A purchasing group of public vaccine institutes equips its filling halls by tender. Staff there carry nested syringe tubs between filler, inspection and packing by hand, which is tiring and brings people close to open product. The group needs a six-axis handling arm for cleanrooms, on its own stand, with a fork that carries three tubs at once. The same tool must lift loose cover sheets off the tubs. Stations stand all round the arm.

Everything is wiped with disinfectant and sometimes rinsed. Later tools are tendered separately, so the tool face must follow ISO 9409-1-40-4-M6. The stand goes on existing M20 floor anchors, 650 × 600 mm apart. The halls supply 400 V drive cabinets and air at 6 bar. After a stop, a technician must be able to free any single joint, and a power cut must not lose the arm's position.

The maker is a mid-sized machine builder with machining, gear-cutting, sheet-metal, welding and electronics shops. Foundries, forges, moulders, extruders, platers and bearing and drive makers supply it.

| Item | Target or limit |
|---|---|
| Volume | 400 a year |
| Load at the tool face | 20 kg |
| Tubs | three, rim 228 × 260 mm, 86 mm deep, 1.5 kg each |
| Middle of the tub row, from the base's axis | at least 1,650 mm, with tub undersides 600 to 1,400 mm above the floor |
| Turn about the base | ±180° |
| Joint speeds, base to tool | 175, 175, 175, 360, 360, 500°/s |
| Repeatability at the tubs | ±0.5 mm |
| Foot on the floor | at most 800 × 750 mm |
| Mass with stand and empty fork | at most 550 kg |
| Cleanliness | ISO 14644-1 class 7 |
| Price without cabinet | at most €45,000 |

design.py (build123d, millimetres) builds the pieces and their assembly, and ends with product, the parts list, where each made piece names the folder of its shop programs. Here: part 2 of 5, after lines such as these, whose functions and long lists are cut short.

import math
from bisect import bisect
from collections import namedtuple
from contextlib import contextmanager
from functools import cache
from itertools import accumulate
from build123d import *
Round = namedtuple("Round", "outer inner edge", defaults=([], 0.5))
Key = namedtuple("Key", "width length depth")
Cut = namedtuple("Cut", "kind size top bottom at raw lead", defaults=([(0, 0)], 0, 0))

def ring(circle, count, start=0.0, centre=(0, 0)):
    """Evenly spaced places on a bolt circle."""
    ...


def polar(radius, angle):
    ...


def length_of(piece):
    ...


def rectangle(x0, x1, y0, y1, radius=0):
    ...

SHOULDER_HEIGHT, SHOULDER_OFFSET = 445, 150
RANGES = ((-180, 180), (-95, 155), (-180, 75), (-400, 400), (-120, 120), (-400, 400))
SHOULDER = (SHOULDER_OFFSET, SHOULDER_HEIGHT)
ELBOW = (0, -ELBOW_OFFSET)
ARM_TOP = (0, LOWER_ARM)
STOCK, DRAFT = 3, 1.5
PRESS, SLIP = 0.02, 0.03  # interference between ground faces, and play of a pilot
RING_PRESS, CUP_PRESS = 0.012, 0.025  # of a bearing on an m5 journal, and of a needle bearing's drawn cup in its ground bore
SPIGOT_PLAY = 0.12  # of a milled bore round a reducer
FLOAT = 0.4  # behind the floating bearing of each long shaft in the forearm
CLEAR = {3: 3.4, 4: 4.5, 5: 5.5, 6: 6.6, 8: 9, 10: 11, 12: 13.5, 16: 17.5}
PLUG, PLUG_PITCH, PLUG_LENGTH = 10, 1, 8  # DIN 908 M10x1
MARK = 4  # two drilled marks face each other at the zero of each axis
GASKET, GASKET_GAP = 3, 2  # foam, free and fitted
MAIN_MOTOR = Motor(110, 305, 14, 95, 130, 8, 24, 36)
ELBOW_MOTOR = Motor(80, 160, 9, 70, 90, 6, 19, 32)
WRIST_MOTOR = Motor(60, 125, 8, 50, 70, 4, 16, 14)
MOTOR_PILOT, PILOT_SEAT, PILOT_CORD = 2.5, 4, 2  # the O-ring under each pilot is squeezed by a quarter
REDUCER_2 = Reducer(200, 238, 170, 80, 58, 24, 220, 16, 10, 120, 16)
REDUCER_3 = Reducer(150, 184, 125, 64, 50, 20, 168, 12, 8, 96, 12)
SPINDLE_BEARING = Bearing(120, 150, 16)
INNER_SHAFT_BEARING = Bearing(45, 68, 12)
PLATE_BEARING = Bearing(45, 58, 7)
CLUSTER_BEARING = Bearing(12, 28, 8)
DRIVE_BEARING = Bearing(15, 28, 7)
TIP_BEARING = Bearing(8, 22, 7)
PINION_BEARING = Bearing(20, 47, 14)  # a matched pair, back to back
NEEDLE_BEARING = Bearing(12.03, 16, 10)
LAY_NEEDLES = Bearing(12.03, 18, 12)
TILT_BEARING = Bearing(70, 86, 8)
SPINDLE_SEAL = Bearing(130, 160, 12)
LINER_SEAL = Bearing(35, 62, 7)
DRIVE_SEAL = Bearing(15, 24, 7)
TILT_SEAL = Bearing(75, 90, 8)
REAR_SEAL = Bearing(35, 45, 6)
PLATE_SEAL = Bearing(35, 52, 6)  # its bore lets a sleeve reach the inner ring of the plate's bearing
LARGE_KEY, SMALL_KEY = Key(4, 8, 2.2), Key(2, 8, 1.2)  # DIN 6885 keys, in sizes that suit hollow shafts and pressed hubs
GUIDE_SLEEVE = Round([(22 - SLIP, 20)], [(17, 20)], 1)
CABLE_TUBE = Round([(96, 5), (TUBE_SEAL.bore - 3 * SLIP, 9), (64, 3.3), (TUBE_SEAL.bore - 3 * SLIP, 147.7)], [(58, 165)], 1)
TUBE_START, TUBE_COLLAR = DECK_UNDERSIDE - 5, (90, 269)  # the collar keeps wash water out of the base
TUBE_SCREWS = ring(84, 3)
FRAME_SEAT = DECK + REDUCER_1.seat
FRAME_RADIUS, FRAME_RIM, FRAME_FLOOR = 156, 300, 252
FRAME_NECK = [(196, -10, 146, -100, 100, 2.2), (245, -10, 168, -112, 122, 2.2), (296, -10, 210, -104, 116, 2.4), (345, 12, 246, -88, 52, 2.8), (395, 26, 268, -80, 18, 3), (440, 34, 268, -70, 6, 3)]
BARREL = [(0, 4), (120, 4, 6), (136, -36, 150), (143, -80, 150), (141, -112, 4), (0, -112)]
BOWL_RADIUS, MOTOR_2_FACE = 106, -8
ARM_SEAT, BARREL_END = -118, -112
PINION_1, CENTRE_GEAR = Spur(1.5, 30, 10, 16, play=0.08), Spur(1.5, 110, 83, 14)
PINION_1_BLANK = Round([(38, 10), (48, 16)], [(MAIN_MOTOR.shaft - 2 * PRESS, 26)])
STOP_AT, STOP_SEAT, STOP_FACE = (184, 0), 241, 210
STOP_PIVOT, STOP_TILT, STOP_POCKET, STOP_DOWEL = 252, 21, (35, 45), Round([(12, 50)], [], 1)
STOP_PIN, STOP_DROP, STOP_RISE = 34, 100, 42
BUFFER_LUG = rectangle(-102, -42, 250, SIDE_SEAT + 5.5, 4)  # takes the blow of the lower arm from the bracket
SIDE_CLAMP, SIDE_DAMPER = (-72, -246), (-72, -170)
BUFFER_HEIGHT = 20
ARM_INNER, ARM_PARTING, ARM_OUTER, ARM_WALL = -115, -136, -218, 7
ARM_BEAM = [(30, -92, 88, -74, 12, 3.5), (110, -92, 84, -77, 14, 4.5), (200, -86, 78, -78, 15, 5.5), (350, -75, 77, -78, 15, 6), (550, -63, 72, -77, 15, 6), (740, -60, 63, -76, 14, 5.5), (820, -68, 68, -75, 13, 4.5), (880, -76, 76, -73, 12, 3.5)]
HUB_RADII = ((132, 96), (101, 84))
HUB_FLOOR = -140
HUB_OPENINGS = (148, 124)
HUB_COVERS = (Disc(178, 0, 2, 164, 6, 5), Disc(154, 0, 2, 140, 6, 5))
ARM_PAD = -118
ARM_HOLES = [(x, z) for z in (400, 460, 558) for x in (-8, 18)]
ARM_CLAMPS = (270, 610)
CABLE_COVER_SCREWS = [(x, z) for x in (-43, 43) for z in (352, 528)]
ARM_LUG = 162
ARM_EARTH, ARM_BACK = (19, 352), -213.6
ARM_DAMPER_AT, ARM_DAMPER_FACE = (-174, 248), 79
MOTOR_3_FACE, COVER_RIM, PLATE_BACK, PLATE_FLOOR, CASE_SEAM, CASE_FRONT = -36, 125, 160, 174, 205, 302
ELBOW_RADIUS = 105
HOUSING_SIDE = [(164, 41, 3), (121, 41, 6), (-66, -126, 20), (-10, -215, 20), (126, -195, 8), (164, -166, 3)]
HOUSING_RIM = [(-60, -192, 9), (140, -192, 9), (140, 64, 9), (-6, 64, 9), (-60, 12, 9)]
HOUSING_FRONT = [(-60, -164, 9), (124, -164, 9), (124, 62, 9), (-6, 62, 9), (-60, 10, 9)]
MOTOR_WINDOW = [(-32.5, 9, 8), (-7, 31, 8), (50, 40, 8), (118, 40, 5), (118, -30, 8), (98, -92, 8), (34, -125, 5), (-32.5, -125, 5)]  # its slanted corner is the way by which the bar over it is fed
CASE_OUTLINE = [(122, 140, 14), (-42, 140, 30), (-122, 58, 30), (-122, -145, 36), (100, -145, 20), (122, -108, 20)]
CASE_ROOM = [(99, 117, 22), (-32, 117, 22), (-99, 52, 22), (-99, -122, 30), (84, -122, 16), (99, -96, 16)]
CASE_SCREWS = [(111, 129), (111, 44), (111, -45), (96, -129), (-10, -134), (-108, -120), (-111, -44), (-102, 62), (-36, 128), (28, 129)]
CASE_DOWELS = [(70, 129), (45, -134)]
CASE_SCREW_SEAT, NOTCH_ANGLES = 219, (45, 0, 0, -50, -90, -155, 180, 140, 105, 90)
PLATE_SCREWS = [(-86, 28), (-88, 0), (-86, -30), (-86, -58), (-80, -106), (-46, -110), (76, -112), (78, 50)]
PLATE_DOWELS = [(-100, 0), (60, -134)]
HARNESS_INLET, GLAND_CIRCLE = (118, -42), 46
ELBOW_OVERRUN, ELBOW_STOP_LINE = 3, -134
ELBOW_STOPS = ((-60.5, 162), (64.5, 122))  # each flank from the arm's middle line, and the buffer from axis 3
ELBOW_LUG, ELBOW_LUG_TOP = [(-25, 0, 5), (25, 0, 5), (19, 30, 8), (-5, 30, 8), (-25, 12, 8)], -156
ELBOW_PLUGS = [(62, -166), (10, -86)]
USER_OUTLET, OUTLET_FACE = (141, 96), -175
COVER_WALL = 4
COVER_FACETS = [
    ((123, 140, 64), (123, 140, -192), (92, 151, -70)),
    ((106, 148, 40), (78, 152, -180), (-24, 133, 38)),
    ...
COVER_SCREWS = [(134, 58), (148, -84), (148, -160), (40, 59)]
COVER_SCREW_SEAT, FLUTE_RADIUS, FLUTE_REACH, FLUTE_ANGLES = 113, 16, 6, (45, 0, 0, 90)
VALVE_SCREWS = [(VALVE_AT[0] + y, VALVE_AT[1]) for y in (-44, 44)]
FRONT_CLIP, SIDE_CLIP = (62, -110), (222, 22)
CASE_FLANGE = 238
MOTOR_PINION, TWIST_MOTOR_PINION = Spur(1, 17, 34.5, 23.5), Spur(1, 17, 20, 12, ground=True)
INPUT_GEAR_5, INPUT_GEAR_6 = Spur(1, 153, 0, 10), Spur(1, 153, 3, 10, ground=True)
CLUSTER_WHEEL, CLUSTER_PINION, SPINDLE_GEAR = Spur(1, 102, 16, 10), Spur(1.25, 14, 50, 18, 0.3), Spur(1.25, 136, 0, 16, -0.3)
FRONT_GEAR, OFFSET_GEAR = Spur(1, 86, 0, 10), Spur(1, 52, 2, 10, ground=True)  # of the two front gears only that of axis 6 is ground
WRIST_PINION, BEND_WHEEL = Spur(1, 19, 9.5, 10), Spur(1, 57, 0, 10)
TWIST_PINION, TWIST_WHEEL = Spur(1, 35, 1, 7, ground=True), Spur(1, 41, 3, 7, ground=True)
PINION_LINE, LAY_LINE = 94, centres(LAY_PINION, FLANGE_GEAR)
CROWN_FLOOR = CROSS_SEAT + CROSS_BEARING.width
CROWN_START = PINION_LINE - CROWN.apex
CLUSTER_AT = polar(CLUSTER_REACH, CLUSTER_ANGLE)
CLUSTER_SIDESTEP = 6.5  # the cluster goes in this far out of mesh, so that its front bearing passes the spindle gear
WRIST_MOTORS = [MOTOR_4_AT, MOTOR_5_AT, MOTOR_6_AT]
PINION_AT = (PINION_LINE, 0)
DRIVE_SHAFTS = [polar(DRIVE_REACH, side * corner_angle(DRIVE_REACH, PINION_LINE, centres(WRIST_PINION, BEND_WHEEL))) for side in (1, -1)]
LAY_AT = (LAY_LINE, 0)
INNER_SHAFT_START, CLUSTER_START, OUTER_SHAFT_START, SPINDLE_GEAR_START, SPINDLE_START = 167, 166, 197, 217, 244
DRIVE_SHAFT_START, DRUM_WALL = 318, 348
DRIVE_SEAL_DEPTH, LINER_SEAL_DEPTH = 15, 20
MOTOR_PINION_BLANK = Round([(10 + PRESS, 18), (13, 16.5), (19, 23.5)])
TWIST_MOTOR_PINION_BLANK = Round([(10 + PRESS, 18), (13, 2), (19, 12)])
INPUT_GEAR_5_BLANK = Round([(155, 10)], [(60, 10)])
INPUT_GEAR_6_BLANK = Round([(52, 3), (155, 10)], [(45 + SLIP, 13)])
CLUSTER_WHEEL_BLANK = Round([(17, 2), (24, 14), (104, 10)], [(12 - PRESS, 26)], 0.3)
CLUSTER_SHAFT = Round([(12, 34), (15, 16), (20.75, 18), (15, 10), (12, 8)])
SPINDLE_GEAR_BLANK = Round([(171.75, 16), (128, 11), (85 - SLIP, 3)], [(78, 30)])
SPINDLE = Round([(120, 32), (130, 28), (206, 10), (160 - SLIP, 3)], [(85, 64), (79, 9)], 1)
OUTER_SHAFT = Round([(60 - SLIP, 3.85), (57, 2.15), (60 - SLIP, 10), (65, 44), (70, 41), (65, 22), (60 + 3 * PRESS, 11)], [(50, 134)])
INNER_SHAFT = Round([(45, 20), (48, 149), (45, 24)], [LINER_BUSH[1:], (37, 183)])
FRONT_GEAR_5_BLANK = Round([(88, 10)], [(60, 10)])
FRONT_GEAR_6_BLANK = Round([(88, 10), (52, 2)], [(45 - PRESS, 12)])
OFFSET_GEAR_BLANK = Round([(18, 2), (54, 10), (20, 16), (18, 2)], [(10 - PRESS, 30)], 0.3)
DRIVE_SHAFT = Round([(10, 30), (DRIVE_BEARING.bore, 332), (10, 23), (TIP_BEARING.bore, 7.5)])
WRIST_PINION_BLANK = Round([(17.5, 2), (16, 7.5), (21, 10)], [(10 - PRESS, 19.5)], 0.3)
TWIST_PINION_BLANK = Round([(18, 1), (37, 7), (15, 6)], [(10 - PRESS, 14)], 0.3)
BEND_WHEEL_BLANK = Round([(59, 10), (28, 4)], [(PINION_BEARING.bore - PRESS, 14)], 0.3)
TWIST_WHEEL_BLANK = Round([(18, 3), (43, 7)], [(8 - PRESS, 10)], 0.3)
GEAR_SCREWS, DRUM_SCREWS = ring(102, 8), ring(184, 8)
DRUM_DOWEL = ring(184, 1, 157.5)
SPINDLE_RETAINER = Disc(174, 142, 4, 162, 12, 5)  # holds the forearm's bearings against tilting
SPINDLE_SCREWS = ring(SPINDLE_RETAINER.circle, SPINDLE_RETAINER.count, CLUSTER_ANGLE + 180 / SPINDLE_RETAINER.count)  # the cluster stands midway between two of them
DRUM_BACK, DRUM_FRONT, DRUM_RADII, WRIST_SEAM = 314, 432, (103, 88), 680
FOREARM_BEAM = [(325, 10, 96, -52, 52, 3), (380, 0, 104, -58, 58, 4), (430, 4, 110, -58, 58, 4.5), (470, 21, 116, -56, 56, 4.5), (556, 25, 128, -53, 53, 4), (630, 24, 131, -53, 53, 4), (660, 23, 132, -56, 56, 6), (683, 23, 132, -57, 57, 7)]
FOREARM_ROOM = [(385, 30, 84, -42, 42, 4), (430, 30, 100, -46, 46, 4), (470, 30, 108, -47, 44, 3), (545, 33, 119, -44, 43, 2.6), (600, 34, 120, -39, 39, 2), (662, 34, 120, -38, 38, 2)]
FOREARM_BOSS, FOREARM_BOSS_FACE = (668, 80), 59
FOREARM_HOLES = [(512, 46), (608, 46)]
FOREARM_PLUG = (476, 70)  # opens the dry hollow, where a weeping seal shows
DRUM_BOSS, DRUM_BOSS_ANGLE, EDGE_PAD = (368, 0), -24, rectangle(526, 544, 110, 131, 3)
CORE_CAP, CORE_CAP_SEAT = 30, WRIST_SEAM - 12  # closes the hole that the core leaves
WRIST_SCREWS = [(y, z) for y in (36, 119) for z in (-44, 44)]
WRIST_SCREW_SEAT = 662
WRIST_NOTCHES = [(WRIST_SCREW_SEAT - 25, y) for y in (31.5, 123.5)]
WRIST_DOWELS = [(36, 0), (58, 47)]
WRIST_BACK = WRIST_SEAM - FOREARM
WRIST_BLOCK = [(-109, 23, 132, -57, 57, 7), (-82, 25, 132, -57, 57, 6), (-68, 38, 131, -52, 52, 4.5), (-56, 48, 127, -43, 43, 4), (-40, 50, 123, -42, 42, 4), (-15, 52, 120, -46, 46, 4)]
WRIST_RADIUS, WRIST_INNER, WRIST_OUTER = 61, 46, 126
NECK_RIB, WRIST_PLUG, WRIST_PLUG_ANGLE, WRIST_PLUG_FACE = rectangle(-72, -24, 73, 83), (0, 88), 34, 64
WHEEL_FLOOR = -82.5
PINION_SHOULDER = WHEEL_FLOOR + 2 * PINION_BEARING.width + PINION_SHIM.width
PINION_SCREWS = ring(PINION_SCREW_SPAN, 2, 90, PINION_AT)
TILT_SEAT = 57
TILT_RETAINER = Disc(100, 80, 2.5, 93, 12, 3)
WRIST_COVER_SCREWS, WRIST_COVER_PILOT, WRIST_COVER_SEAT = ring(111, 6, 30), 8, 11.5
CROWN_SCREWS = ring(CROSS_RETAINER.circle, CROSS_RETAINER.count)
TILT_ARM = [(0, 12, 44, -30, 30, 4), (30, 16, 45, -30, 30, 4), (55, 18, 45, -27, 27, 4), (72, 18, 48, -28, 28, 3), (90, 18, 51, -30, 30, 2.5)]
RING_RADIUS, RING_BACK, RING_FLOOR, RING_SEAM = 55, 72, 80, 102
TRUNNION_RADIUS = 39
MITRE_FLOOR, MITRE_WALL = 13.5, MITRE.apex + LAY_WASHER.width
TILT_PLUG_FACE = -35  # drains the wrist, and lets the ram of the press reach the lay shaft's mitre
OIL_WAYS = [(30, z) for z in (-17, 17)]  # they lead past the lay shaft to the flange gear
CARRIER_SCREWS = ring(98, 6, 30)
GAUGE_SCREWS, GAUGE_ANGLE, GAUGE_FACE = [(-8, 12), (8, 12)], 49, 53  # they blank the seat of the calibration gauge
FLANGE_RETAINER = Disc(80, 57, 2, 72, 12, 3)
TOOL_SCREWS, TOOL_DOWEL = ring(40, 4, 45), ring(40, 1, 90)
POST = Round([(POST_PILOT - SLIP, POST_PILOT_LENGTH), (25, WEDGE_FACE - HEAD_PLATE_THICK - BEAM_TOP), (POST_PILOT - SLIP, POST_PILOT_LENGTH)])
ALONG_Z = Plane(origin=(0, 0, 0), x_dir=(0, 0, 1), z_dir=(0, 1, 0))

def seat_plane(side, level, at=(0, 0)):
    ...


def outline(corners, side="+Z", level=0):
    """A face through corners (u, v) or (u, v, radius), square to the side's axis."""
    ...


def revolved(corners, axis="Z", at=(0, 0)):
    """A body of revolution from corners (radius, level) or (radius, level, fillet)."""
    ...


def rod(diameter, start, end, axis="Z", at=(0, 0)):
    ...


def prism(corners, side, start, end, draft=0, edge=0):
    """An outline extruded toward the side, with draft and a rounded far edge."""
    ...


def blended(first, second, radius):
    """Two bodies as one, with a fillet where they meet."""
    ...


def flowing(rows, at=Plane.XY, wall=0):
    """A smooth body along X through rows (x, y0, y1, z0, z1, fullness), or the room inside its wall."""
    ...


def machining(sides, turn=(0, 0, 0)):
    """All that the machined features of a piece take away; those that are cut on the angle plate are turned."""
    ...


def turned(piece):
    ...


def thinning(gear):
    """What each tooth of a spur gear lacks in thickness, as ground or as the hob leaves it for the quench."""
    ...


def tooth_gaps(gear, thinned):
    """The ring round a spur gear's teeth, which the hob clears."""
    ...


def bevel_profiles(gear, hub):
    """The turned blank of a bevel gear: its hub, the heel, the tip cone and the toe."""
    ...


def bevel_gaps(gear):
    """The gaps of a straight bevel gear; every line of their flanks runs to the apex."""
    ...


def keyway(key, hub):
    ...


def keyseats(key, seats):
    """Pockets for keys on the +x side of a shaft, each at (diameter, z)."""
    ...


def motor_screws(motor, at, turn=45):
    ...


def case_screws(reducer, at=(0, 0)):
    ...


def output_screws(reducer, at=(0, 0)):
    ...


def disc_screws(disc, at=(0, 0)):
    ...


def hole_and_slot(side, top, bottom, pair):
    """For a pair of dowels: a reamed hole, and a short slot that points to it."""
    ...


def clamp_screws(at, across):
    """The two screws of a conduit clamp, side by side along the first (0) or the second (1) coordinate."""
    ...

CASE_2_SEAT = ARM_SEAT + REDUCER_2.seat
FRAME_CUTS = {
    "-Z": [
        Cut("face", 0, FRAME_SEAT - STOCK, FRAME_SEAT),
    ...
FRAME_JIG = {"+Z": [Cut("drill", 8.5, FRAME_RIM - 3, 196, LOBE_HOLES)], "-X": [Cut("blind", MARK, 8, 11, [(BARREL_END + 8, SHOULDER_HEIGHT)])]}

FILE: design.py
@cache
def frame_skin():
    bottom = FRAME_SEAT - STOCK
    with BuildPart() as skin:
        add(revolved([(0, bottom), (FRAME_RADIUS, bottom), (FRAME_RADIUS, FRAME_RIM, 5), (0, FRAME_RIM)]).rotate(Axis.Z, 180))
        for side, reach in (("+Y", 1), ("-Y", -1)):
            add(prism(rectangle(-194, -100, 200, FRAME_RIM - 3, 16), side, 0, reach * 78, DRAFT, 12))  # lobe for motor 1
            add(prism([(130, STOP_SEAT - 4, 8), (212, STOP_SEAT - 4, 8), (214, 320, 8), (130, 320, 8)], side, 0, reach * 42, DRAFT, 5))
        add(prism(BUFFER_LUG, "-Y", -104, SIDE_DAMPER[1] - 24, DRAFT))
        add(flowing(FRAME_NECK, ALONG_Z))
        add(revolved(BARREL, "Y", SHOULDER).rotate(Axis((SHOULDER_OFFSET, 0, SHOULDER_HEIGHT), (0, 1, 0)), -90))
    return skin.part


@cache
def frame_rooms():
    """The gear room of axis 1, that of axis 2, and the open tub with the bowl round motor 2."""
    floor = FRAME_FLOOR + STOCK
    under = revolved([(0, 170), (97, 170), (97, 207), (92, 212), (90, 236, 5), (37, 236), (37, TUBE_COLLAR[1] + 2), (0, TUBE_COLLAR[1] + 2)])
    shoulder = revolved([(0, -120), (125, -120), (123, CASE_2_SEAT - STOCK), (97, CASE_2_SEAT - STOCK), (97, -34, 3), (44, -34), (44, 0), (0, 0)], "Y", SHOULDER)
    with BuildPart() as tub:
        add(revolved([(0, floor), (FRAME_RADIUS - 13, floor, 6), (FRAME_RADIUS - 12, 400), (0, 400)]))
        add(prism([(-200, -102), (-38, -102, 10), (-38, -160), (2, -160), (2, -80, 20), (46, -30, 20), (46, 22, 10), (200, 22), (200, 200), (-200, 200)], "+Z", floor - 1, 401), mode=Mode.INTERSECT)
        add(prism([(-20, -130, 12), (50, -130, 20), (134, -44, 20), (134, 40, 12), (-20, 40, 12)], "+Z", floor, FRAME_RIM - 9, edge=6))  # hollow of the neck
        add(rod(2 * 146, -130, 6, "Y", SHOULDER), mode=Mode.SUBTRACT)
        add(rod(TUBE_COLLAR[0], floor - 1, TUBE_COLLAR[1]), mode=Mode.SUBTRACT)
        add(prism(rectangle(-168, -60, -64, 64, 12), "+Z", floor, 400))
        add(revolved([(0, MOTOR_2_FACE + STOCK), (BOWL_RADIUS - 4, MOTOR_2_FACE + STOCK, 6), (BOWL_RADIUS + 6, 14, 30), (BOWL_RADIUS + 42, 130), (0, 130)], "Y", SHOULDER))
    return under, shoulder, tub.part


def make_frame():
    with BuildPart() as frame:
        add(frame_skin())
        add(frame_rooms(), mode=Mode.SUBTRACT)
        add(machining(FRAME_CUTS) + machining(FRAME_JIG), mode=Mode.SUBTRACT)
    return frame.part


ARM_HUBS = ((0, 0), ARM_TOP)
ARM_CLAMP_SCREWS = [at for z in ARM_CLAMPS for at in clamp_screws((0, z), 0)]
ARM_SEATS = [(z, 32) for z in ARM_CLAMPS] + [(z, 54) for _, z in CABLE_COVER_SCREWS[:2]]  # for the clamps and the cable cover
HUB_COVER_SCREWS = [at for cover, hub in zip(HUB_COVERS, ARM_HUBS) for at in disc_screws(cover, hub)]
LOWER_ARM_CUTS = {
    "-Y": [
        *(Cut("bore", 2 * tip + 4, ARM_OUTER - STOCK, ARM_OUTER, [hub], opening) for (_, tip), opening, hub in zip(HUB_RADII, HUB_OPENINGS, ARM_HUBS)),
        *(Cut("bore", opening - 8, HUB_FLOOR - STOCK, HUB_FLOOR, [hub], 60) for opening, hub in zip(HUB_OPENINGS, ARM_HUBS)),
        Cut("pad", (116, 38), ARM_OUTER - STOCK, ARM_OUTER, [(0, z) for z, _ in ARM_SEATS]),
    ],
    "+Y": [
        *(Cut("bore", 2 * radius, ARM_INNER + STOCK, ARM_INNER, [hub], 60) for (radius, _), hub in zip(HUB_RADII, ARM_HUBS)),
        *(Cut("bore", reducer.output + SPIGOT_PLAY, ARM_INNER, ARM_SEAT, [hub], 60, 0.5) for reducer, hub in zip((REDUCER_2, REDUCER_3), ARM_HUBS)),
    ],
    "+X": [Cut("pad", (96, 76), ARM_DAMPER_FACE + 4, ARM_DAMPER_FACE, [ARM_DAMPER_AT])],
}
LOWER_ARM_PILOTS = {"+Y": [Cut("drill", 6, ARM_PAD, ARM_PAD - 26, ARM_HOLES)], "-Y": [Cut("drill", 8.5, ARM_OUTER, ARM_OUTER + 16, ARM_HOLES)]}  # through both walls, for clamping on the mill
LOWER_ARM_JIG = {
    "-Y": [Cut("tap", 5, ARM_OUTER, ARM_OUTER + 10, HUB_COVER_SCREWS + CABLE_COVER_SCREWS), Cut("tap", 5, ARM_OUTER, ARM_OUTER + 13, [ARM_EARTH]), Cut("tap", 6, ARM_OUTER, ARM_OUTER + 15, ARM_CLAMP_SCREWS)],
    "+Y": [Cut("drill", CLEAR[10], ARM_SEAT, HUB_FLOOR - 1, output_screws(REDUCER_2) + output_screws(REDUCER_3, ARM_TOP)), Cut("tap", 8, ARM_PAD, ARM_PAD - 14, ARM_HOLES)],
    "+X": [Cut("tap", 8, ARM_DAMPER_FACE, ARM_DAMPER_FACE - 14, [ARM_DAMPER_AT])],
    "-X": [Cut("blind", MARK, -radius, 2.5 - radius, [(ARM_INNER - 8, z)]) for (radius, _), (_, z) in zip(HUB_RADII, ARM_HUBS)],
}


@cache
def lower_arm_skin():
    inner, outer, barrels = ARM_INNER + STOCK, ARM_OUTER - STOCK, []
    for (radius, tip), hub, seam in zip(HUB_RADII, ARM_HUBS, (90, -90)):
        barrel = revolved([(0, inner), (radius - 1, inner, 5), (radius, ARM_PARTING), (radius - 1, ARM_PARTING - 10, 8), (tip + 2, ARM_PARTING - 32, 24), (tip, outer, 9), (0, outer)], "Y", hub)
        barrels.append(barrel.rotate(Axis((hub[0], 0, hub[1]), (0, 1, 0)), seam))
    with BuildPart() as skin:
        add(blended(flowing(ARM_BEAM, ALONG_Z.offset(ARM_PARTING)), barrels[1], 20))
        add(barrels[0])
        for z0, z1 in ((382, 478), (542, 574)):
            add(prism(rectangle(-22, 32, z0, z1, 10), "+Y", -128, ARM_PAD, 8))
        add(prism([(-26, ARM_LUG - 14, 8), (26, ARM_LUG - 14, 8), (16, ARM_LUG + 24, 8), (-16, ARM_LUG + 24, 8)], "+Y", -128, -94, 4, 4))
        for z, half in ARM_SEATS:
            add(prism(rectangle(-half, half, z - 15, z + 15, 8), "-Y", -196, outer, 3))
        for side, reach in (("+Y", 4), ("-Y", -68)):
            add(prism(rectangle(50, ARM_DAMPER_FACE + 3.5, ARM_DAMPER_AT[1] - 33, ARM_DAMPER_AT[1] + 33, 4), side, ARM_PARTING, ARM_PARTING + reach, DRAFT))
    return skin.part


@cache
def lower_arm_room():
    with BuildPart() as room:
        add(flowing(ARM_BEAM, ALONG_Z.offset(ARM_PARTING), ARM_WALL))
        add(prism(rectangle(-20, 30, 380, 578, 10), "-Y", -120, -140, 10), mode=Mode.SUBTRACT)  # pad behind the accessory holes
        for opening, hub in zip(HUB_OPENINGS, ARM_HUBS):
            add(rod(opening + 40, HUB_FLOOR - STOCK - 2, -100, "Y", hub), mode=Mode.SUBTRACT)
            add(rod(opening, HUB_FLOOR - STOCK, ARM_OUTER - 10, "Y", hub))
            add(rod(60, HUB_FLOOR - STOCK - 1, ARM_INNER + 10, "Y", hub))
    return room.part


def make_lower_arm():
    with BuildPart() as arm:
        add(lower_arm_skin())
        add(lower_arm_room(), mode=Mode.SUBTRACT)
        add(machining(LOWER_ARM_CUTS) + machining(LOWER_ARM_PILOTS) + machining(LOWER_ARM_JIG), mode=Mode.SUBTRACT)
    return arm.part


CASE_3_SEAT = ARM_SEAT + REDUCER_3.seat
INLET_FACE = -108
HOUSING_CLAMPING = ring(REDUCER_3.circle, REDUCER_3.count, -15, ELBOW)[:4]  # these go through under the cover, for clamping on the mill
SIDE_WALL = MOTOR_3_FACE + 2
COVER_FRONT, COVER_SIDE = COVER_RIM - GASKET_GAP, SIDE_WALL + GASKET_GAP
ARM_HOUSING_CUTS = {
    "+X": [
        Cut("face", 0, PLATE_BACK + 4, PLATE_BACK),
        Cut("tap", 8, PLATE_BACK, PLATE_BACK - 16.5, PLATE_SCREWS),
        Cut("ream", 6, PLATE_BACK, PLATE_BACK - 8, PLATE_DOWELS),
    ],
    "-Y": [
        Cut("bore", REDUCER_3.flange + 3, CASE_3_SEAT - STOCK, CASE_3_SEAT, [ELBOW], 140),
        Cut("bore", REDUCER_3.body + SPIGOT_PLAY, CASE_3_SEAT, CASE_3_SEAT + 15, [ELBOW], 60, 1),
        Cut("bore", 60, BARREL_END, INLET_FACE, [HARNESS_INLET]),
        Cut("bore", 32, INLET_FACE, INLET_FACE + 10, [HARNESS_INLET], lead=0.5),
        Cut("tap", REDUCER_3.screw, CASE_3_SEAT, CASE_3_SEAT + 17, case_screws(REDUCER_3, ELBOW)),
        Cut("drill", 6.8, CASE_3_SEAT, SIDE_WALL + 1, HOUSING_CLAMPING),
    ],
    "+Y": [
        Cut("bore", 110, MOTOR_3_FACE + 2, MOTOR_3_FACE, [ELBOW], 60),
        Cut("bore", ELBOW_MOTOR.spigot, MOTOR_3_FACE, MOTOR_3_FACE - PILOT_SEAT, [ELBOW], 60, 0.5),
        Cut("tap", 6, MOTOR_3_FACE, MOTOR_3_FACE - 11, motor_screws(ELBOW_MOTOR, ELBOW, 0)),
        Cut("bore", 20, MOTOR_3_FACE + 2, MOTOR_3_FACE, ELBOW_PLUGS),
        Cut("drill", 7, MOTOR_3_FACE, MOTOR_3_FACE - 22, ELBOW_PLUGS),
        Cut("port", PLUG, MOTOR_3_FACE, MOTOR_3_FACE - 10, ELBOW_PLUGS),
    ],
    "-Z": [Cut("bore", 25, -194, OUTLET_FACE, [USER_OUTLET]), Cut("drill", 19, OUTLET_FACE, -88, [USER_OUTLET])],
}
ARM_HOUSING_JIG = {
    "-X": [Cut("tap", 5, COVER_FRONT, COVER_FRONT + 12, COVER_SCREWS), Cut("blind", MARK, -ELBOW_RADIUS - 1, 2 - ELBOW_RADIUS, [(BARREL_END + 8, ELBOW[1])])],
    "-Y": [Cut("tap", 4, INLET_FACE, INLET_FACE + 11, ring(GLAND_CIRCLE, 2, 90, HARNESS_INLET))],
}
ELBOW_LUG_JIG = {"+Z": [Cut("tap", 8, 0, -12)]}
ELBOW_LUG_LEAN = (SIDE_WALL - ELBOW_STOP_LINE) * math.tan(math.radians(DRAFT))


def elbow_lug_place(limit, arm_flank, reach):
    """The foot of a lug's face, which looks toward -z: at the lower arm, as that stands past the limit."""
    way = math.copysign(1, limit)
    arm = Pos(ELBOW[0], 0, ELBOW[1]) * Rot(0, -limit - way * ELBOW_OVERRUN, 0)
    return arm * Pos(arm_flank, 0, -reach) * Rot(0, way * 90, 0) * Pos(0, 0, BUFFER_HEIGHT - ELBOW_LUG_LEAN)


ELBOW_LUG_PLACES = [elbow_lug_place(limit, *stop) for limit, stop in zip(RANGES[2], ELBOW_STOPS)]
ELBOW_BUFFER_SEATS = [lug * Pos(0, ELBOW_STOP_LINE, ELBOW_LUG_LEAN) * Rot(180 - DRAFT, 0, 0) for lug in ELBOW_LUG_PLACES]


@cache
def arm_housing_skin():
    with BuildPart() as skin:
        loft([outline(HOUSING_RIM, "+X", COVER_RIM), outline(HOUSING_FRONT, "+X", PLATE_BACK + STOCK)], ruled=True)
        split(bisect_by=Plane.ZX.offset(SIDE_WALL))
        add([revolved([(0, COVER_FRONT), (6.5, COVER_FRONT), (6.7, COVER_RIM), (8.5, COVER_RIM), (7.5, 142, 3), (0, 142)], "X", at) for at in COVER_SCREWS])
        add([prism([(COVER_RIM + 1, 120), (COVER_RIM + 1, 147), (141, 147), (156, 120)], "+Z", z - 4, z + 4) for _, z in COVER_SCREWS[1:3]])
        add(prism(HOUSING_SIDE, "-Y", SIDE_WALL, BARREL_END + 1, DRAFT))
        add(revolved([(0, SIDE_WALL), (ELBOW_RADIUS + 2, SIDE_WALL), (ELBOW_RADIUS, BARREL_END, 3), (0, BARREL_END)], "Y", ELBOW))
        for way, place in zip((-1, 1), ELBOW_LUG_PLACES):
            add(place * prism([(way * x, z, radius) for x, z, radius in ELBOW_LUG], "-Y", SIDE_WALL, ELBOW_LUG_TOP, DRAFT))
    return skin.part


@cache
def arm_housing_rooms():
    """The gear room of axis 3 with a channel to its plugs, and the window for the wrist motors with the harness pocket."""
    elbow = revolved([(0, -120), (96, -120), (95, CASE_3_SEAT - STOCK), (72, CASE_3_SEAT - STOCK), (72, -48, 3), (56, -48, 3), (55, -56), (31, -56), (31, -28), (0, -28)], "Y", ELBOW)
    with BuildPart() as window:
        add(prism(MOTOR_WINDOW, "+X", COVER_RIM - 5, PLATE_BACK + 10))
        add(prism([(137, 24, 8), (118, 24, 10), (52, -40, 10), (108, -106, 10), (108, -172, 8), (137, -172, 8)], "-Y", SIDE_WALL + 3, INLET_FACE + 8, edge=6))
        add(prism([(-20, -172, 8), (120, -172, 8), (120, -60, 8), (-20, -60, 8)], "+X", COVER_RIM - 5, 136, edge=3))
    return elbow, window.part


def make_arm_housing():
    with BuildPart() as housing:
        add(arm_housing_skin())
        add(arm_housing_rooms(), mode=Mode.SUBTRACT)
        add(machining(ARM_HOUSING_CUTS) + machining(ARM_HOUSING_JIG), mode=Mode.SUBTRACT)
        add([seat * hole for seat in ELBOW_BUFFER_SEATS for hole in machining(ELBOW_LUG_JIG)], mode=Mode.SUBTRACT)
    return housing.part


REAR_COVER_CUTS = {"+X": [Cut("face", 0, COVER_FRONT + 2, COVER_FRONT), Cut("sink", 38.5, 88, 8), Cut("drill", CLEAR[5], COVER_FRONT, COVER_SCREW_SEAT - 1, COVER_SCREWS)]}


def faceted(inset, edge):
    """The body inside the cover's facets, running on past its two open sides."""
    middle = Vector(60, 60, -70)
    with BuildPart() as body:
        with Locations((10, 65, -70)):
            Box(260, 230, 330)
        for a, b, c in (map(Vector, points) for points in COVER_FACETS):
            inward = (b - a).cross(c - a).normalized()
            inward *= math.copysign(1, inward.dot(middle - a))
            split(bisect_by=Plane(origin=a + inward * inset, z_dir=inward))
        open_edges = body.faces().sort_by(Axis.X)[-1].edges() + body.faces().sort_by(Axis.Y)[0].edges()
        fillet([e for e in body.edges() if e not in open_edges], edge)
    return body.part


def screw_flutes(radius, end):
    """The scoops that lead to the cover's screws, open to the outside."""
    flutes = []
    for at, angle in zip(COVER_SCREWS, FLUTE_ANGLES):
        with BuildSketch(seat_plane("+X", -80, at)) as slot:
            SlotCenterPoint(polar(25, angle), polar(FLUTE_RADIUS - FLUTE_REACH, angle), 2 * radius)
        flutes.append(Solid.extrude(slot.sketch.face(), (end + 80, 0, 0)))
    return flutes


@cache
def rear_cover_skin():
    with BuildPart() as skin:
        add(faceted(0, 9))
        split(bisect_by=Plane.YZ.offset(COVER_FRONT + 2), keep=Keep.BOTTOM)
        split(bisect_by=Plane.ZX.offset(COVER_SIDE))
        add([rod(16, COVER_SCREW_SEAT, COVER_FRONT + 2, "X", at) for at in COVER_SCREWS])
        add(screw_flutes(FLUTE_RADIUS, COVER_SCREW_SEAT), mode=Mode.SUBTRACT)
    return skin.part


@cache
def rear_cover_room():
    with BuildPart() as room:
        add(faceted(COVER_WALL, 9 - COVER_WALL))
        add(screw_flutes(FLUTE_RADIUS + COVER_WALL, 150), mode=Mode.SUBTRACT)
        add(rod(32, 0, 90, "X"))
    return room.part


def make_rear_cover():
    with BuildPart() as cover:
        add(rear_cover_skin())
        add(rear_cover_room(), mode=Mode.SUBTRACT)
        add(machining(REAR_COVER_CUTS), mode=Mode.SUBTRACT)
    return cover.part


WRIST_MOTOR_SCREWS = [at for motor in WRIST_MOTORS for at in motor_screws(WRIST_MOTOR, motor)]
PLATE_PLUGS = [(186, 105), (186, 72)]

GEAR_PLATE_CUTS = {
    "-X": [
        Cut("face", 0, PLATE_BACK - STOCK, PLATE_BACK),
        Cut("bore", WRIST_MOTOR.spigot, PLATE_BACK, PLATE_BACK + PILOT_SEAT, WRIST_MOTORS, lead=0.5),
        Cut("bore", 27, PLATE_BACK + PILOT_SEAT, PLATE_FLOOR + 6, WRIST_MOTORS),
        Cut("bore", PLATE_SEAL.outside, PLATE_BACK, INNER_SHAFT_START + 1, raw=36, lead=0.5),
        Cut("tap", 4, PLATE_BACK, PLATE_BACK + 9, WRIST_MOTOR_SCREWS + VALVE_SCREWS),
        *hole_and_slot("-X", PLATE_BACK, PLATE_BACK + 9, PLATE_DOWELS),
    ],
    "+X": [
        Cut("face", 0, CASE_SEAM + STOCK, CASE_SEAM),
        Cut("bore", 84, PLATE_FLOOR + 1, PLATE_FLOOR, raw=36),
        Cut("bore", 40, PLATE_FLOOR + 1, PLATE_FLOOR, [CLUSTER_AT]),
        Cut("bore", 18, PLATE_FLOOR + 16, PLATE_FLOOR, PLATE_SCREWS),
        Cut("bore", PLATE_BEARING.outside, PLATE_FLOOR, INNER_SHAFT_START, raw=36, lead=0.5),
        Cut("bore", CLUSTER_BEARING.outside, PLATE_FLOOR, CLUSTER_START, [CLUSTER_AT], lead=0.5),
        Cut("bore", 22, CLUSTER_START, CLUSTER_START - 1, [CLUSTER_AT]),
        Cut("tap", 8, CASE_SEAM, CASE_SEAM - 18, CASE_SCREWS),
        Cut("ream", 6, CASE_SEAM, CASE_SEAM - 8, CASE_DOWELS),
    ],
    "+Y": [Cut("bore", 20, 123, 119, PLATE_PLUGS), Cut("drill", 7, 119, 88, PLATE_PLUGS), Cut("port", PLUG, 119, 109, PLATE_PLUGS)],
}
PLATE_CLAMPING = [PLATE_SCREWS[k] for k in (0, 4, 6, 7)]  # sunk for clamping on the mill
GEAR_PLATE_JIG = {"-X": [Cut("drill", CLEAR[8], PLATE_BACK - STOCK - 1, PLATE_FLOOR + 2, PLATE_SCREWS), Cut("blind", 14, PLATE_BACK - STOCK, PLATE_BACK + 5, PLATE_CLAMPING)]}


@cache
def gear_plate_skin():
    return prism(CASE_OUTLINE, "-X", CASE_SEAM + STOCK, PLATE_BACK - STOCK, DRAFT, 5)


@cache
def gear_plate_room():
    with BuildPart() as room:
        add(prism(CASE_ROOM, "-X", CASE_SEAM + 10, PLATE_FLOOR + 1, 2, 3))
        add(revolved([(0, CASE_SEAM + 10), (56, CASE_SEAM + 10), (54.5, PLATE_FLOOR + 12, 2), (0, PLATE_FLOOR + 12)], "X", CLUSTER_AT))
        add(rod(38, PLATE_BACK - 10, PLATE_FLOOR + 2, "X"))
    return room.part


def make_gear_plate():
    with BuildPart() as plate:
        add(gear_plate_skin())
        add(gear_plate_room(), mode=Mode.SUBTRACT)
        add(machining(GEAR_PLATE_CUTS) + machining(GEAR_PLATE_JIG), mode=Mode.SUBTRACT)
    return plate.part


CASE_PLUG = [(283, 0)]
GEAR_HOUSING_CUTS = {
    "+X": [
        Cut("face", 0, CASE_FRONT + STOCK, CASE_FRONT),
        Cut("bore", SPINDLE_SEAL.outside, CASE_FRONT, CASE_FRONT - SPINDLE_SEAL.width, raw=140, lead=1),
        Cut("bore", 15, CASE_FLANGE + 24, CASE_SCREW_SEAT, CASE_SCREWS),
        Cut("pad", (24, 52), CASE_FLANGE + 6, CASE_FLANGE - 1, [(FRONT_CLIP[0], FRONT_CLIP[1] - 16)]),
        Cut("tap", 5, CASE_FLANGE - 1, CASE_FLANGE - 8, [FRONT_CLIP]),
    ],
    "-X": [
        Cut("face", 0, CASE_SEAM - STOCK, CASE_SEAM),
        Cut("bore", 176, SPINDLE_START - STOCK, SPINDLE_START, raw=140),
        Cut("bore", CLUSTER_BEARING.outside + 2 * CLUSTER_SIDESTEP + 1, 224, SPINDLE_START, [CLUSTER_AT]),
        Cut("bore", SPINDLE_BEARING.outside, SPINDLE_START, SPINDLE_START + 2 * SPINDLE_BEARING.width, raw=140, lead=0.5),
        Cut("bore", CLUSTER_BEARING.outside, SPINDLE_START, SPINDLE_START + CLUSTER_BEARING.width, [CLUSTER_AT], lead=0.5),
        Cut("bore", 22, SPINDLE_START + CLUSTER_BEARING.width, SPINDLE_START + CLUSTER_BEARING.width + 1, [CLUSTER_AT]),
        Cut("tap", SPINDLE_RETAINER.screw, SPINDLE_START, SPINDLE_START + 14, SPINDLE_SCREWS),
        *hole_and_slot("-X", CASE_SEAM, CASE_SEAM + 9, CASE_DOWELS),
    ],
    "-Y": [Cut("pad", (50, 60), -123, -120, [SIDE_CLIP]), Cut("tap", 5, -120, -112, [SIDE_CLIP]), Cut("drill", MARK, -DRUM_RADII[0] - 1, 2 - DRUM_RADII[0], [(CASE_FRONT - 6, 0)])],
    "+Y": [Cut("bore", 18, 120, 113, CASE_PLUG), Cut("drill", 7, 113, 68, CASE_PLUG), Cut("port", PLUG, 113, 103, CASE_PLUG)],
}
CASE_CLAMPING = [CASE_SCREWS[k] for k in (0, 3, 5, 7)]  # sunk for clamping on the mill
GEAR_HOUSING_JIG = {"-X": [Cut("drill", CLEAR[8], CASE_SEAM - STOCK, CASE_SCREW_SEAT + STOCK, CASE_SCREWS), Cut("blind", 14, CASE_SEAM - STOCK, CASE_SEAM + 5, CASE_CLAMPING)]}


@cache
def gear_housing_skin():
    with BuildPart() as skin:
        add(prism(CASE_OUTLINE, "+X", CASE_SEAM - STOCK, CASE_FLANGE, DRAFT, 7))
        add(revolved([(0, 230), (114, 230), (114, CASE_FLANGE), (105, CASE_FLANGE + 12, 20), (103, CASE_FRONT + STOCK), (0, CASE_FRONT + STOCK)], "X"))
        add(revolved([(0, 230), (26, 230), (23, 262, 6), (0, 262)], "X", CLUSTER_AT))
        add(prism(rectangle(90, 120, -17, 17, 8), "+X", 230, CASE_FRONT - 4, DRAFT, 4))
        notch = prism(rectangle(-8.5, 40, -8.5, 8.5, 8), "+X", CASE_SCREW_SEAT + 2, CASE_FRONT + 10, -DRAFT)
        add([Pos(0, *at) * Rot(angle, 0, 0) * notch for at, angle in zip(CASE_SCREWS, NOTCH_ANGLES)], mode=Mode.SUBTRACT)
    return skin.part


@cache
def gear_housing_room():
    with BuildPart() as room:
        add(prism(CASE_ROOM, "+X", CASE_SEAM - 10, 226, 2, 3))
        add(prism(rectangle(FRONT_CLIP[0] - 9, FRONT_CLIP[0] + 9, -135, FRONT_CLIP[1] + 9, 7), "-X", 228, 221, 3), mode=Mode.SUBTRACT)  # boss behind the clip's screw
        add(revolved([(0, 220), (92, 220), (90, SPINDLE_START - STOCK), (71, SPINDLE_START - STOCK), (71, CASE_FRONT + 10), (0, CASE_FRONT + 10)], "X"))
    return room.part


def make_gear_housing():
    with BuildPart() as housing:
        add(gear_housing_skin())
        add(gear_housing_room(), mode=Mode.SUBTRACT)
        add(machining(GEAR_HOUSING_CUTS) + machining(GEAR_HOUSING_JIG), mode=Mode.SUBTRACT)
    return housing.part


FOREARM_CUTS = {
    "-X": [
        Cut("face", 0, DRUM_BACK - STOCK, DRUM_BACK),
        Cut("bore", 160, DRUM_BACK, DRUM_BACK + 4, raw=146, lead=0.5),
        Cut("bore", 100, DRUM_WALL - 1, DRUM_WALL, raw=56),
        Cut("bore", 56, DRUM_BACK, DRUM_WALL, DRIVE_SHAFTS),
        Cut("bore", INNER_SHAFT_BEARING.outside, DRUM_WALL, DRUM_WALL + INNER_SHAFT_BEARING.width + FLOAT, raw=56, lead=0.5),
        Cut("bore", DRIVE_BEARING.outside, DRUM_WALL, DRUM_WALL + DRIVE_BEARING.width + FLOAT, DRIVE_SHAFTS, lead=0.5),
        Cut("bore", DRIVE_SEAL.outside, DRUM_WALL + DRIVE_BEARING.width + FLOAT, DRUM_WALL + DRIVE_SEAL_DEPTH, DRIVE_SHAFTS, lead=0.3),
        Cut("bore", LINER_SEAL.outside, DRUM_WALL + INNER_SHAFT_BEARING.width + FLOAT, DRUM_WALL + LINER_SEAL_DEPTH, raw=56, lead=0.5),
        Cut("sink", 35, DRUM_FRONT - 48, DRUM_FRONT + 36),
        Cut("drill", 18, DRUM_WALL + DRIVE_SEAL_DEPTH, DRUM_WALL + 20, DRIVE_SHAFTS),
        Cut("tap", 6, DRUM_BACK, DRUM_BACK + 14, DRUM_SCREWS),
        Cut("ream", 6, DRUM_BACK, DRUM_BACK + 8, DRUM_DOWEL),
    ],
    "+X": [
        Cut("face", 0, WRIST_SEAM + STOCK, WRIST_SEAM),
        Cut("bore", DRIVE_BEARING.outside, WRIST_SEAM, WRIST_SEAM - DRIVE_BEARING.width, DRIVE_SHAFTS, lead=0.5),
        Cut("bore", DRIVE_SEAL.outside, WRIST_SEAM - DRIVE_BEARING.width, WRIST_SEAM - DRIVE_SEAL_DEPTH, DRIVE_SHAFTS, lead=0.3),
        Cut("bore", CORE_CAP, WRIST_SEAM, CORE_CAP_SEAT, [PINION_AT], lead=0.5),
        Cut("drill", 18, WRIST_SEAM - DRIVE_SEAL_DEPTH, WRIST_SEAM - 20, DRIVE_SHAFTS),
        Cut("drill", CLEAR[8], WRIST_SEAM, WRIST_SCREW_SEAT - 1, WRIST_SCREWS),
        Cut("ream", 6, WRIST_SEAM, WRIST_SEAM - 8, WRIST_DOWELS),
    ],
    "+Z": [
        Cut("pad", (50, 34), 60, 35, WRIST_NOTCHES),
        Cut("bore", 20, 58, 54, [FOREARM_PLUG]),
        Cut("port", PLUG, 54, 40, [FOREARM_PLUG]),
        Cut("tap", 6, 54, 45, FOREARM_HOLES),
    ],
    "-Z": [Cut("pad", (50, 34), -60, -35, WRIST_NOTCHES)],
}
FOREARM_JIG = {"-Y": [Cut("blind", MARK, -DRUM_RADII[0], 2 - DRUM_RADII[0], [(DRUM_BACK + 6, 0)])]}


@cache
def forearm_skin():
    back = DRUM_BACK - STOCK
    with BuildPart() as skin:
        add(revolved([(0, back), (DRUM_RADII[0], back), (DRUM_RADII[0], 345, 120), (DRUM_RADII[1], DRUM_FRONT - 2, 10), (0, DRUM_FRONT + 1)], "X").rotate(Axis.X, 180))
        add(flowing(FOREARM_BEAM))
        for way in (1, -1):
            add(revolved([(0, 0), (30, 0), (26, way * FOREARM_BOSS_FACE, 2), (0, way * FOREARM_BOSS_FACE)], "Z", FOREARM_BOSS))
            add(prism(EDGE_PAD, "+Z" if way > 0 else "-Z", 0, 16, 3, 2))
        add(revolved([(0, 92), (21, 92), (11, 101.5), (0, 101.5)], "Z", DRUM_BOSS).rotate(Axis.X, DRUM_BOSS_ANGLE))
        split(bisect_by=Plane.YZ.offset(WRIST_SEAM + STOCK - 0.5), keep=Keep.BOTTOM)
    return skin.part


@cache
def forearm_room():
    """The gear room behind the drum's wall, the drum's hollow and the beam's."""
    with BuildPart() as room:
        add(revolved([(0, 300), (76, 300), (74, DRUM_WALL - 1, 4), (29, DRUM_WALL - 1), (29, 371), (37, 371), (42, 366), (91.6, 366, 6), (81, 421, 8), (0, 421)], "X").rotate(Axis.X, 180))
        add(flowing(FOREARM_ROOM))
        add(rod(26, 655, WRIST_SEAM + 10, "X", PINION_AT))
    return room.part


def make_forearm():
    with BuildPart() as forearm:
        add(forearm_skin())
        add(forearm_room(), mode=Mode.SUBTRACT)
        add(machining(FOREARM_CUTS) + machining(FOREARM_JIG), mode=Mode.SUBTRACT)
    return forearm.part


TILT_FACE = TILT_SEAT + TILT_BEARING.width
WRIST_HOUSING_CUTS = {
    "-X": [
        Cut("face", 0, WRIST_BACK - STOCK, WRIST_BACK),
        Cut("bore", 63, WRIST_BACK, WHEEL_FLOOR, [PINION_AT]),
        Cut("pad", (42, 88), WRIST_BACK, WHEEL_FLOOR, [(PINION_LINE - 3, 0)]),
        Cut("bore", 40, WRIST_BACK, WRIST_BACK + 10, DRIVE_SHAFTS[1:]),
        Cut("bore", 25, WRIST_BACK, WHEEL_FLOOR, DRIVE_SHAFTS),
        Cut("bore", TIP_BEARING.outside, WHEEL_FLOOR, WHEEL_FLOOR + TIP_BEARING.width, DRIVE_SHAFTS, lead=0.3),
        Cut("bore", 17, WHEEL_FLOOR + TIP_BEARING.width, WHEEL_FLOOR + TIP_BEARING.width + 1, DRIVE_SHAFTS),
        Cut("bore", PINION_BEARING.outside, WHEEL_FLOOR, PINION_SHOULDER, [PINION_AT], lead=0.3),
        Cut("bore", 41, PINION_SHOULDER, -42, [PINION_AT]),
        Cut("tap", 8, WRIST_BACK, WRIST_BACK + 14, WRIST_SCREWS),
        *hole_and_slot("-X", WRIST_BACK, WRIST_BACK + 9, WRIST_DOWELS),
    ],
    "+Y": [
        Cut("bore", 2 * WRIST_RADIUS + 2, WRIST_OUTER + 6, WRIST_OUTER, raw=90),
        Cut("bore", 102, WRIST_OUTER, TILT_FACE, raw=74, lead=0.5),
        Cut("bore", TILT_BEARING.outside, TILT_FACE, TILT_SEAT, raw=74, lead=0.3),
        Cut("bore", 81, TILT_SEAT, WRIST_INNER + TILT_SEAL.width - 1, raw=74),
        Cut("tap", 4, WRIST_OUTER, WRIST_OUTER - 10, WRIST_COVER_SCREWS),
    ],
    "-Y": [
        Cut("bore", 2 * WRIST_RADIUS + 2, WRIST_INNER - STOCK - 1, WRIST_INNER, raw=74),
        Cut("bore", TILT_SEAL.outside, WRIST_INNER, WRIST_INNER + TILT_SEAL.width, raw=74, lead=0.5),
        Cut("drill", MARK, WRIST_INNER, WRIST_INNER + 1, [(0, -51)]),
    ],
}
WRIST_PLUG_CUTS = {"+Z": [Cut("bore", 18, WRIST_PLUG_FACE + 2, WRIST_PLUG_FACE, [WRIST_PLUG]), Cut("port", PLUG, WRIST_PLUG_FACE, WRIST_PLUG_FACE - 15, [WRIST_PLUG])]}
WRIST_HOUSING_JIG = {
    "-X": [Cut("tap", 5, WHEEL_FLOOR, WHEEL_FLOOR + 11, PINION_SCREWS)],
    "+Y": [Cut("tap", 3, TILT_FACE, TILT_FACE - 7, disc_screws(TILT_RETAINER))],
}


@cache
def wrist_housing_skin():
    with BuildPart() as skin:
        add(flowing(WRIST_BLOCK))
        add(revolved([(0, WRIST_INNER - STOCK), (WRIST_RADIUS - 5, WRIST_INNER - STOCK), (WRIST_RADIUS + 1, 88, 200), (WRIST_RADIUS - 1, WRIST_OUTER + STOCK), (0, WRIST_OUTER + STOCK)], "Y"))
        add([prism(NECK_RIB, side, way * 30, way * 51, 3, 2) for side, way in (("+Z", 1), ("-Z", -1))])
        add(revolved([(0, 54), (21, 54), (12, WRIST_PLUG_FACE + 2), (0, WRIST_PLUG_FACE + 2)], "Z", WRIST_PLUG).rotate(Axis.Y, WRIST_PLUG_ANGLE))
    return skin.part


@cache
def wrist_housing_room():
    return revolved([(0, 36), (38, 36), (38, TILT_FACE + STOCK), (48, TILT_FACE + STOCK), (48, 138), (0, 138)], "Y")


def make_wrist_housing():
    with BuildPart() as housing:
        add(wrist_housing_skin())
        add(wrist_housing_room(), mode=Mode.SUBTRACT)
        add(machining(WRIST_HOUSING_CUTS) + machining(WRIST_HOUSING_JIG) + machining(WRIST_PLUG_CUTS, (0, WRIST_PLUG_ANGLE, 0)), mode=Mode.SUBTRACT)
    return housing.part


TILT_SHOULDER = WRIST_INNER - 1
SLEEVE_SEAT = 71
WEAR_SLEEVE = Round([(TILT_SEAL.bore, TILT_SEAT - TILT_SHOULDER)], [(SLEEVE_SEAT + 2 * SLIP, TILT_SEAT - TILT_SHOULDER)])  # the hard, ground land of the tilt seal
TILT_HOUSING_CUTS = {
    "+X": [
        Cut("face", 0, RING_SEAM + STOCK, RING_SEAM),
        Cut("bore", 86, RING_SEAM, RING_SEAM - 6, lead=0.5),
        Cut("bore", 55, RING_SEAM - 6, RING_FLOOR),
        Cut("bore", 22.5, RING_SEAM, RING_FLOOR, [LAY_AT]),
        Cut("bore", LAY_NEEDLES.outside - CUP_PRESS, RING_FLOOR, RING_FLOOR - LAY_NEEDLES.width, [LAY_AT], lead=0.3),
        Cut("bore", REAR_SEAL.outside, RING_FLOOR, RING_FLOOR - REAR_SEAL.width, lead=0.3),
        Cut("bore", 37, RING_FLOOR - REAR_SEAL.width, RING_BACK - 4),
        Cut("drill", 16.5, RING_FLOOR - LAY_NEEDLES.width, MITRE_WALL + 12, [LAY_AT]),
        Cut("drill", 7, RING_SEAM - 6, MITRE_WALL - 9, OIL_WAYS),
        Cut("bore", NEEDLE_BEARING.outside - CUP_PRESS, MITRE_WALL + 12, MITRE_WALL - 1, [LAY_AT]),
        Cut("tap", 4, RING_SEAM, RING_SEAM - 8, CARRIER_SCREWS),
    ],
    "+Y": [
        Cut("face", 0, TILT_FACE + STOCK, TILT_FACE),
        Cut("spigot", TILT_BEARING.bore, TILT_FACE, TILT_SEAT, raw=112, lead=0.5),
        Cut("spigot", SLEEVE_SEAT, TILT_SEAT, TILT_SHOULDER, raw=124),
        Cut("bore", 48, TILT_FACE, MITRE_FLOOR, lead=0.5),
        Cut("pad", (36, 42), TILT_FACE, MITRE_FLOOR, [(MITRE_WALL - 18, 0)]),
        Cut("tap", 5, TILT_FACE, TILT_FACE - 11, CROWN_SCREWS),
    ],
    "-X": [Cut("bore", 17, -TRUNNION_RADIUS - 1, TILT_PLUG_FACE, [LAY_AT]), Cut("port", PLUG, TILT_PLUG_FACE, TILT_PLUG_FACE + 14, [LAY_AT])],
}
TILT_HOUSING_JIG = {"-Z": [Cut("blind", MARK, -TRUNNION_RADIUS, 2 - TRUNNION_RADIUS, [(0, TILT_SHOULDER - 4)])]}


@cache
def tilt_housing_skin():
    with BuildPart() as skin:
        add(revolved([(0, 7), (33, 9.1, 7), (TRUNNION_RADIUS, 38, 10), (TRUNNION_RADIUS, TILT_FACE + 2), (0, TILT_FACE + 2)], "Y").rotate(Axis.Y, 180))
        add(flowing(TILT_ARM))
        add(revolved([(0, RING_BACK - 2), (40, RING_BACK, 8), (RING_RADIUS, 90, 10), (RING_RADIUS, RING_SEAM + 2), (0, RING_SEAM + 2)], "X").rotate(Axis.X, 180))
    return skin.part


def make_tilt_housing():
    with BuildPart() as housing:
        add(tilt_housing_skin())
        add(machining(TILT_HOUSING_CUTS) + machining(TILT_HOUSING_JIG), mode=Mode.SUBTRACT)
    return housing.part


# ================================================================ Turned pieces, gears and shafts
def shaft(blank, key=None, seats=(), gear=None, cuts=None):
    with BuildPart() as part:
        add(turned(blank))
        if gear:
            add(tooth_gaps(gear, thinning(gear)), mode=Mode.SUBTRACT)
        if key:
            add(keyseats(key, seats), mode=Mode.SUBTRACT)
        if cuts:
            add(machining(cuts), mode=Mode.SUBTRACT)
    return part.part


def wheel(blank, gear, key, cuts=None):
    with BuildPart() as part:
        add(shaft(blank, gear=gear, cuts=cuts))
        add(keyway(key, blank), mode=Mode.SUBTRACT)
    return part.part


def bevel_wheel(gear, hub):
    with BuildPart() as part:
        add(turned(bevel_profiles(gear, hub)))
        add(keyway(SMALL_KEY, hub), mode=Mode.SUBTRACT)
        add(bevel_gaps(gear), mode=Mode.SUBTRACT)
    return part.part


def bevel_shaft(gear, shank, seats):
    with BuildPart() as part:
        add(turned(bevel_profiles(gear, shank)))
        add(keyseats(SMALL_KEY, seats), mode=Mode.SUBTRACT)
        add(bevel_gaps(gear), mode=Mode.SUBTRACT)
    return part.part


# Key seats: (diameter of the shaft, z of the key's middle)
MOTOR_KEYS = {MAIN_MOTOR: Key(8, 25, 4), ELBOW_MOTOR: Key(6, 22, 3.5)}
CLUSTER_KEYS = [(12, 26)]
OUTER_SHAFT_KEYS = [(60, 11), (60, 128)]
INNER_SHAFT_KEYS = [(45, 15), (45, 175)]
DRIVE_SHAFT_KEYS = [(10, 15), (10, WRIST_SEAM - DRIVE_SHAFT_START + 9)]
BEND_PINION_KEYS = [(20, 7)]
TWIST_SHAFT_KEYS = [(8, 5)]
CROSS_SHAFT_KEYS = [(10, 6), (14, 33)]
LAY_SHAFT_KEYS = [(10, 6)]
TOOL_FLANGE_KEYS = [(35, 19)]
PULLER_HOLES = {"-Z": [Cut("tap", 5, OFFSET_GEAR.start, OFFSET_GEAR.start + OFFSET_GEAR.width + 2, ring(36, 2, 90))]}
SPINDLE_CUTS = {"-Z": [Cut("bore", 11, 60, 66.5, DRUM_SCREWS), Cut("drill", CLEAR[6], 66.5, 71, DRUM_SCREWS), Cut("tap", 6, 0, 12, GEAR_SCREWS), Cut("ream", 6, 60, 71, DRUM_DOWEL)]}
JACKING_HOLES = ring(184, 2, 67.5) + ring(184, 2, 112.5)  # each ends on the solid rim of the drum, clear of its gear pockets
SPINDLE_JIG = {"+Z": [Cut("tap", 6, 70, 57, JACKING_HOLES)]}
SPINDLE_GEAR_CUTS = {"-Z": [Cut("bore", 11, 0, 7, GEAR_SCREWS), Cut("drill", CLEAR[6], 7, 28, GEAR_SCREWS)]}
CROWN_CUTS = {"+Z": [Cut("drill", CLEAR[5], CROWN_FLOOR - CROWN_START, 9, CROWN_SCREWS)]}
WRIST_COVER_CUTS = {"+Z": [Cut("bore", 8, 17, WRIST_COVER_SEAT, WRIST_COVER_SCREWS), Cut("drill", CLEAR[4], WRIST_COVER_SEAT, WRIST_COVER_PILOT - 1, WRIST_COVER_SCREWS)]}
CARRIER_CUTS = {"+Z": [Cut("bore", 8, 29, 21, CARRIER_SCREWS), Cut("drill", CLEAR[4], 21, 2, CARRIER_SCREWS), Cut("drill", MARK, 29, 28, [(0, 36)])], "-Z": [Cut("tap", 3, 5, 12, disc_screws(FLANGE_RETAINER))]}
GAUGE_CUTS = {"+X": [Cut("bore", 12, RING_RADIUS + 1, GAUGE_FACE, GAUGE_SCREWS), Cut("tap", 5, GAUGE_FACE, GAUGE_FACE - 11.5, GAUGE_SCREWS)]}
TOOL_FLANGE_CUTS = {"+Z": [Cut("tap", 6, 63, 51, TOOL_SCREWS), Cut("ream", 6, 63, 55, TOOL_DOWEL)]}
CABLE_TUBE_CUTS = {"-Z": [Cut("drill", CLEAR[4], 0, 6, TUBE_SCREWS)]}
STOP_PIN_CUTS = {"+X": [Cut("drill", 12.1, STOP_PIN / 2, -STOP_PIN / 2 - 1, [(0, STOP_DROP)])]}
POST_CUTS = {"+Z": [Cut("tap", 8, length_of(POST), length_of(POST) - 27)], "-Z": [Cut("tap", 8, 0, 22)]}


def make_guide_sleeve():
    return shaft(GUIDE_SLEEVE)


def make_cable_tube():
    return shaft(CABLE_TUBE, cuts=CABLE_TUBE_CUTS)


def stop_pin_profiles():
    """Its coned top lies flat on the wall of the pocket when the pin is tipped."""
    r, top, tilt = STOP_PIN / 2, STOP_DROP + STOP_RISE, math.radians(STOP_TILT)
    rise = (STOP_POCKET[1] / 2 - r * math.cos(tilt)) / math.sin(tilt)
    return [(r - 1, 0), (r, 1), (r, round(STOP_DROP + rise, 1)), (round(r - (STOP_RISE - rise) * math.tan(tilt), 1), top)], [(0, 0), (0, top)]


def make_stop_pin():
    return shaft(stop_pin_profiles(), cuts=STOP_PIN_CUTS)


def make_turning_pinion():
    return wheel(PINION_1_BLANK, PINION_1, MOTOR_KEYS[MAIN_MOTOR])


def make_motor_pinion():
    return shaft(MOTOR_PINION_BLANK, gear=MOTOR_PINION)


def make_twist_motor_pinion():
    return shaft(TWIST_MOTOR_PINION_BLANK, gear=TWIST_MOTOR_PINION)


def make_cluster_shaft():
    return shaft(CLUSTER_SHAFT, LARGE_KEY, CLUSTER_KEYS, CLUSTER_PINION)


def make_cluster_wheel():
    return wheel(CLUSTER_WHEEL_BLANK, CLUSTER_WHEEL, LARGE_KEY)


def make_spindle_gear():
    return shaft(SPINDLE_GEAR_BLANK, gear=SPINDLE_GEAR, cuts=SPINDLE_GEAR_CUTS)


def make_spindle():
    return shaft(SPINDLE, cuts=SPINDLE_CUTS | SPINDLE_JIG)


def make_outer_shaft():
    return shaft(OUTER_SHAFT, LARGE_KEY, OUTER_SHAFT_KEYS)


def make_inner_shaft():
    return shaft(INNER_SHAFT, LARGE_KEY, INNER_SHAFT_KEYS)


def make_bend_input_gear():
    return wheel(INPUT_GEAR_5_BLANK, INPUT_GEAR_5, LARGE_KEY)


def make_twist_input_gear():
    return wheel(INPUT_GEAR_6_BLANK, INPUT_GEAR_6, LARGE_KEY)


def make_bend_front_gear():
    return wheel(FRONT_GEAR_5_BLANK, FRONT_GEAR, LARGE_KEY)


def make_twist_front_gear():
    return wheel(FRONT_GEAR_6_BLANK, FRONT_GEAR._replace(ground=True), LARGE_KEY)


def make_offset_gear():
    return wheel(OFFSET_GEAR_BLANK, OFFSET_GEAR, SMALL_KEY, PULLER_HOLES)


def make_drive_shaft():
    return shaft(DRIVE_SHAFT, SMALL_KEY, DRIVE_SHAFT_KEYS)


def make_wrist_pinion():
    return wheel(WRIST_PINION_BLANK, WRIST_PINION, SMALL_KEY)


def make_twist_pinion():
    return wheel(TWIST_PINION_BLANK, TWIST_PINION, SMALL_KEY)


def make_bend_wheel():
    return wheel(BEND_WHEEL_BLANK, BEND_WHEEL, SMALL_KEY)


def make_twist_wheel():
    return wheel(TWIST_WHEEL_BLANK, TWIST_WHEEL, SMALL_KEY)
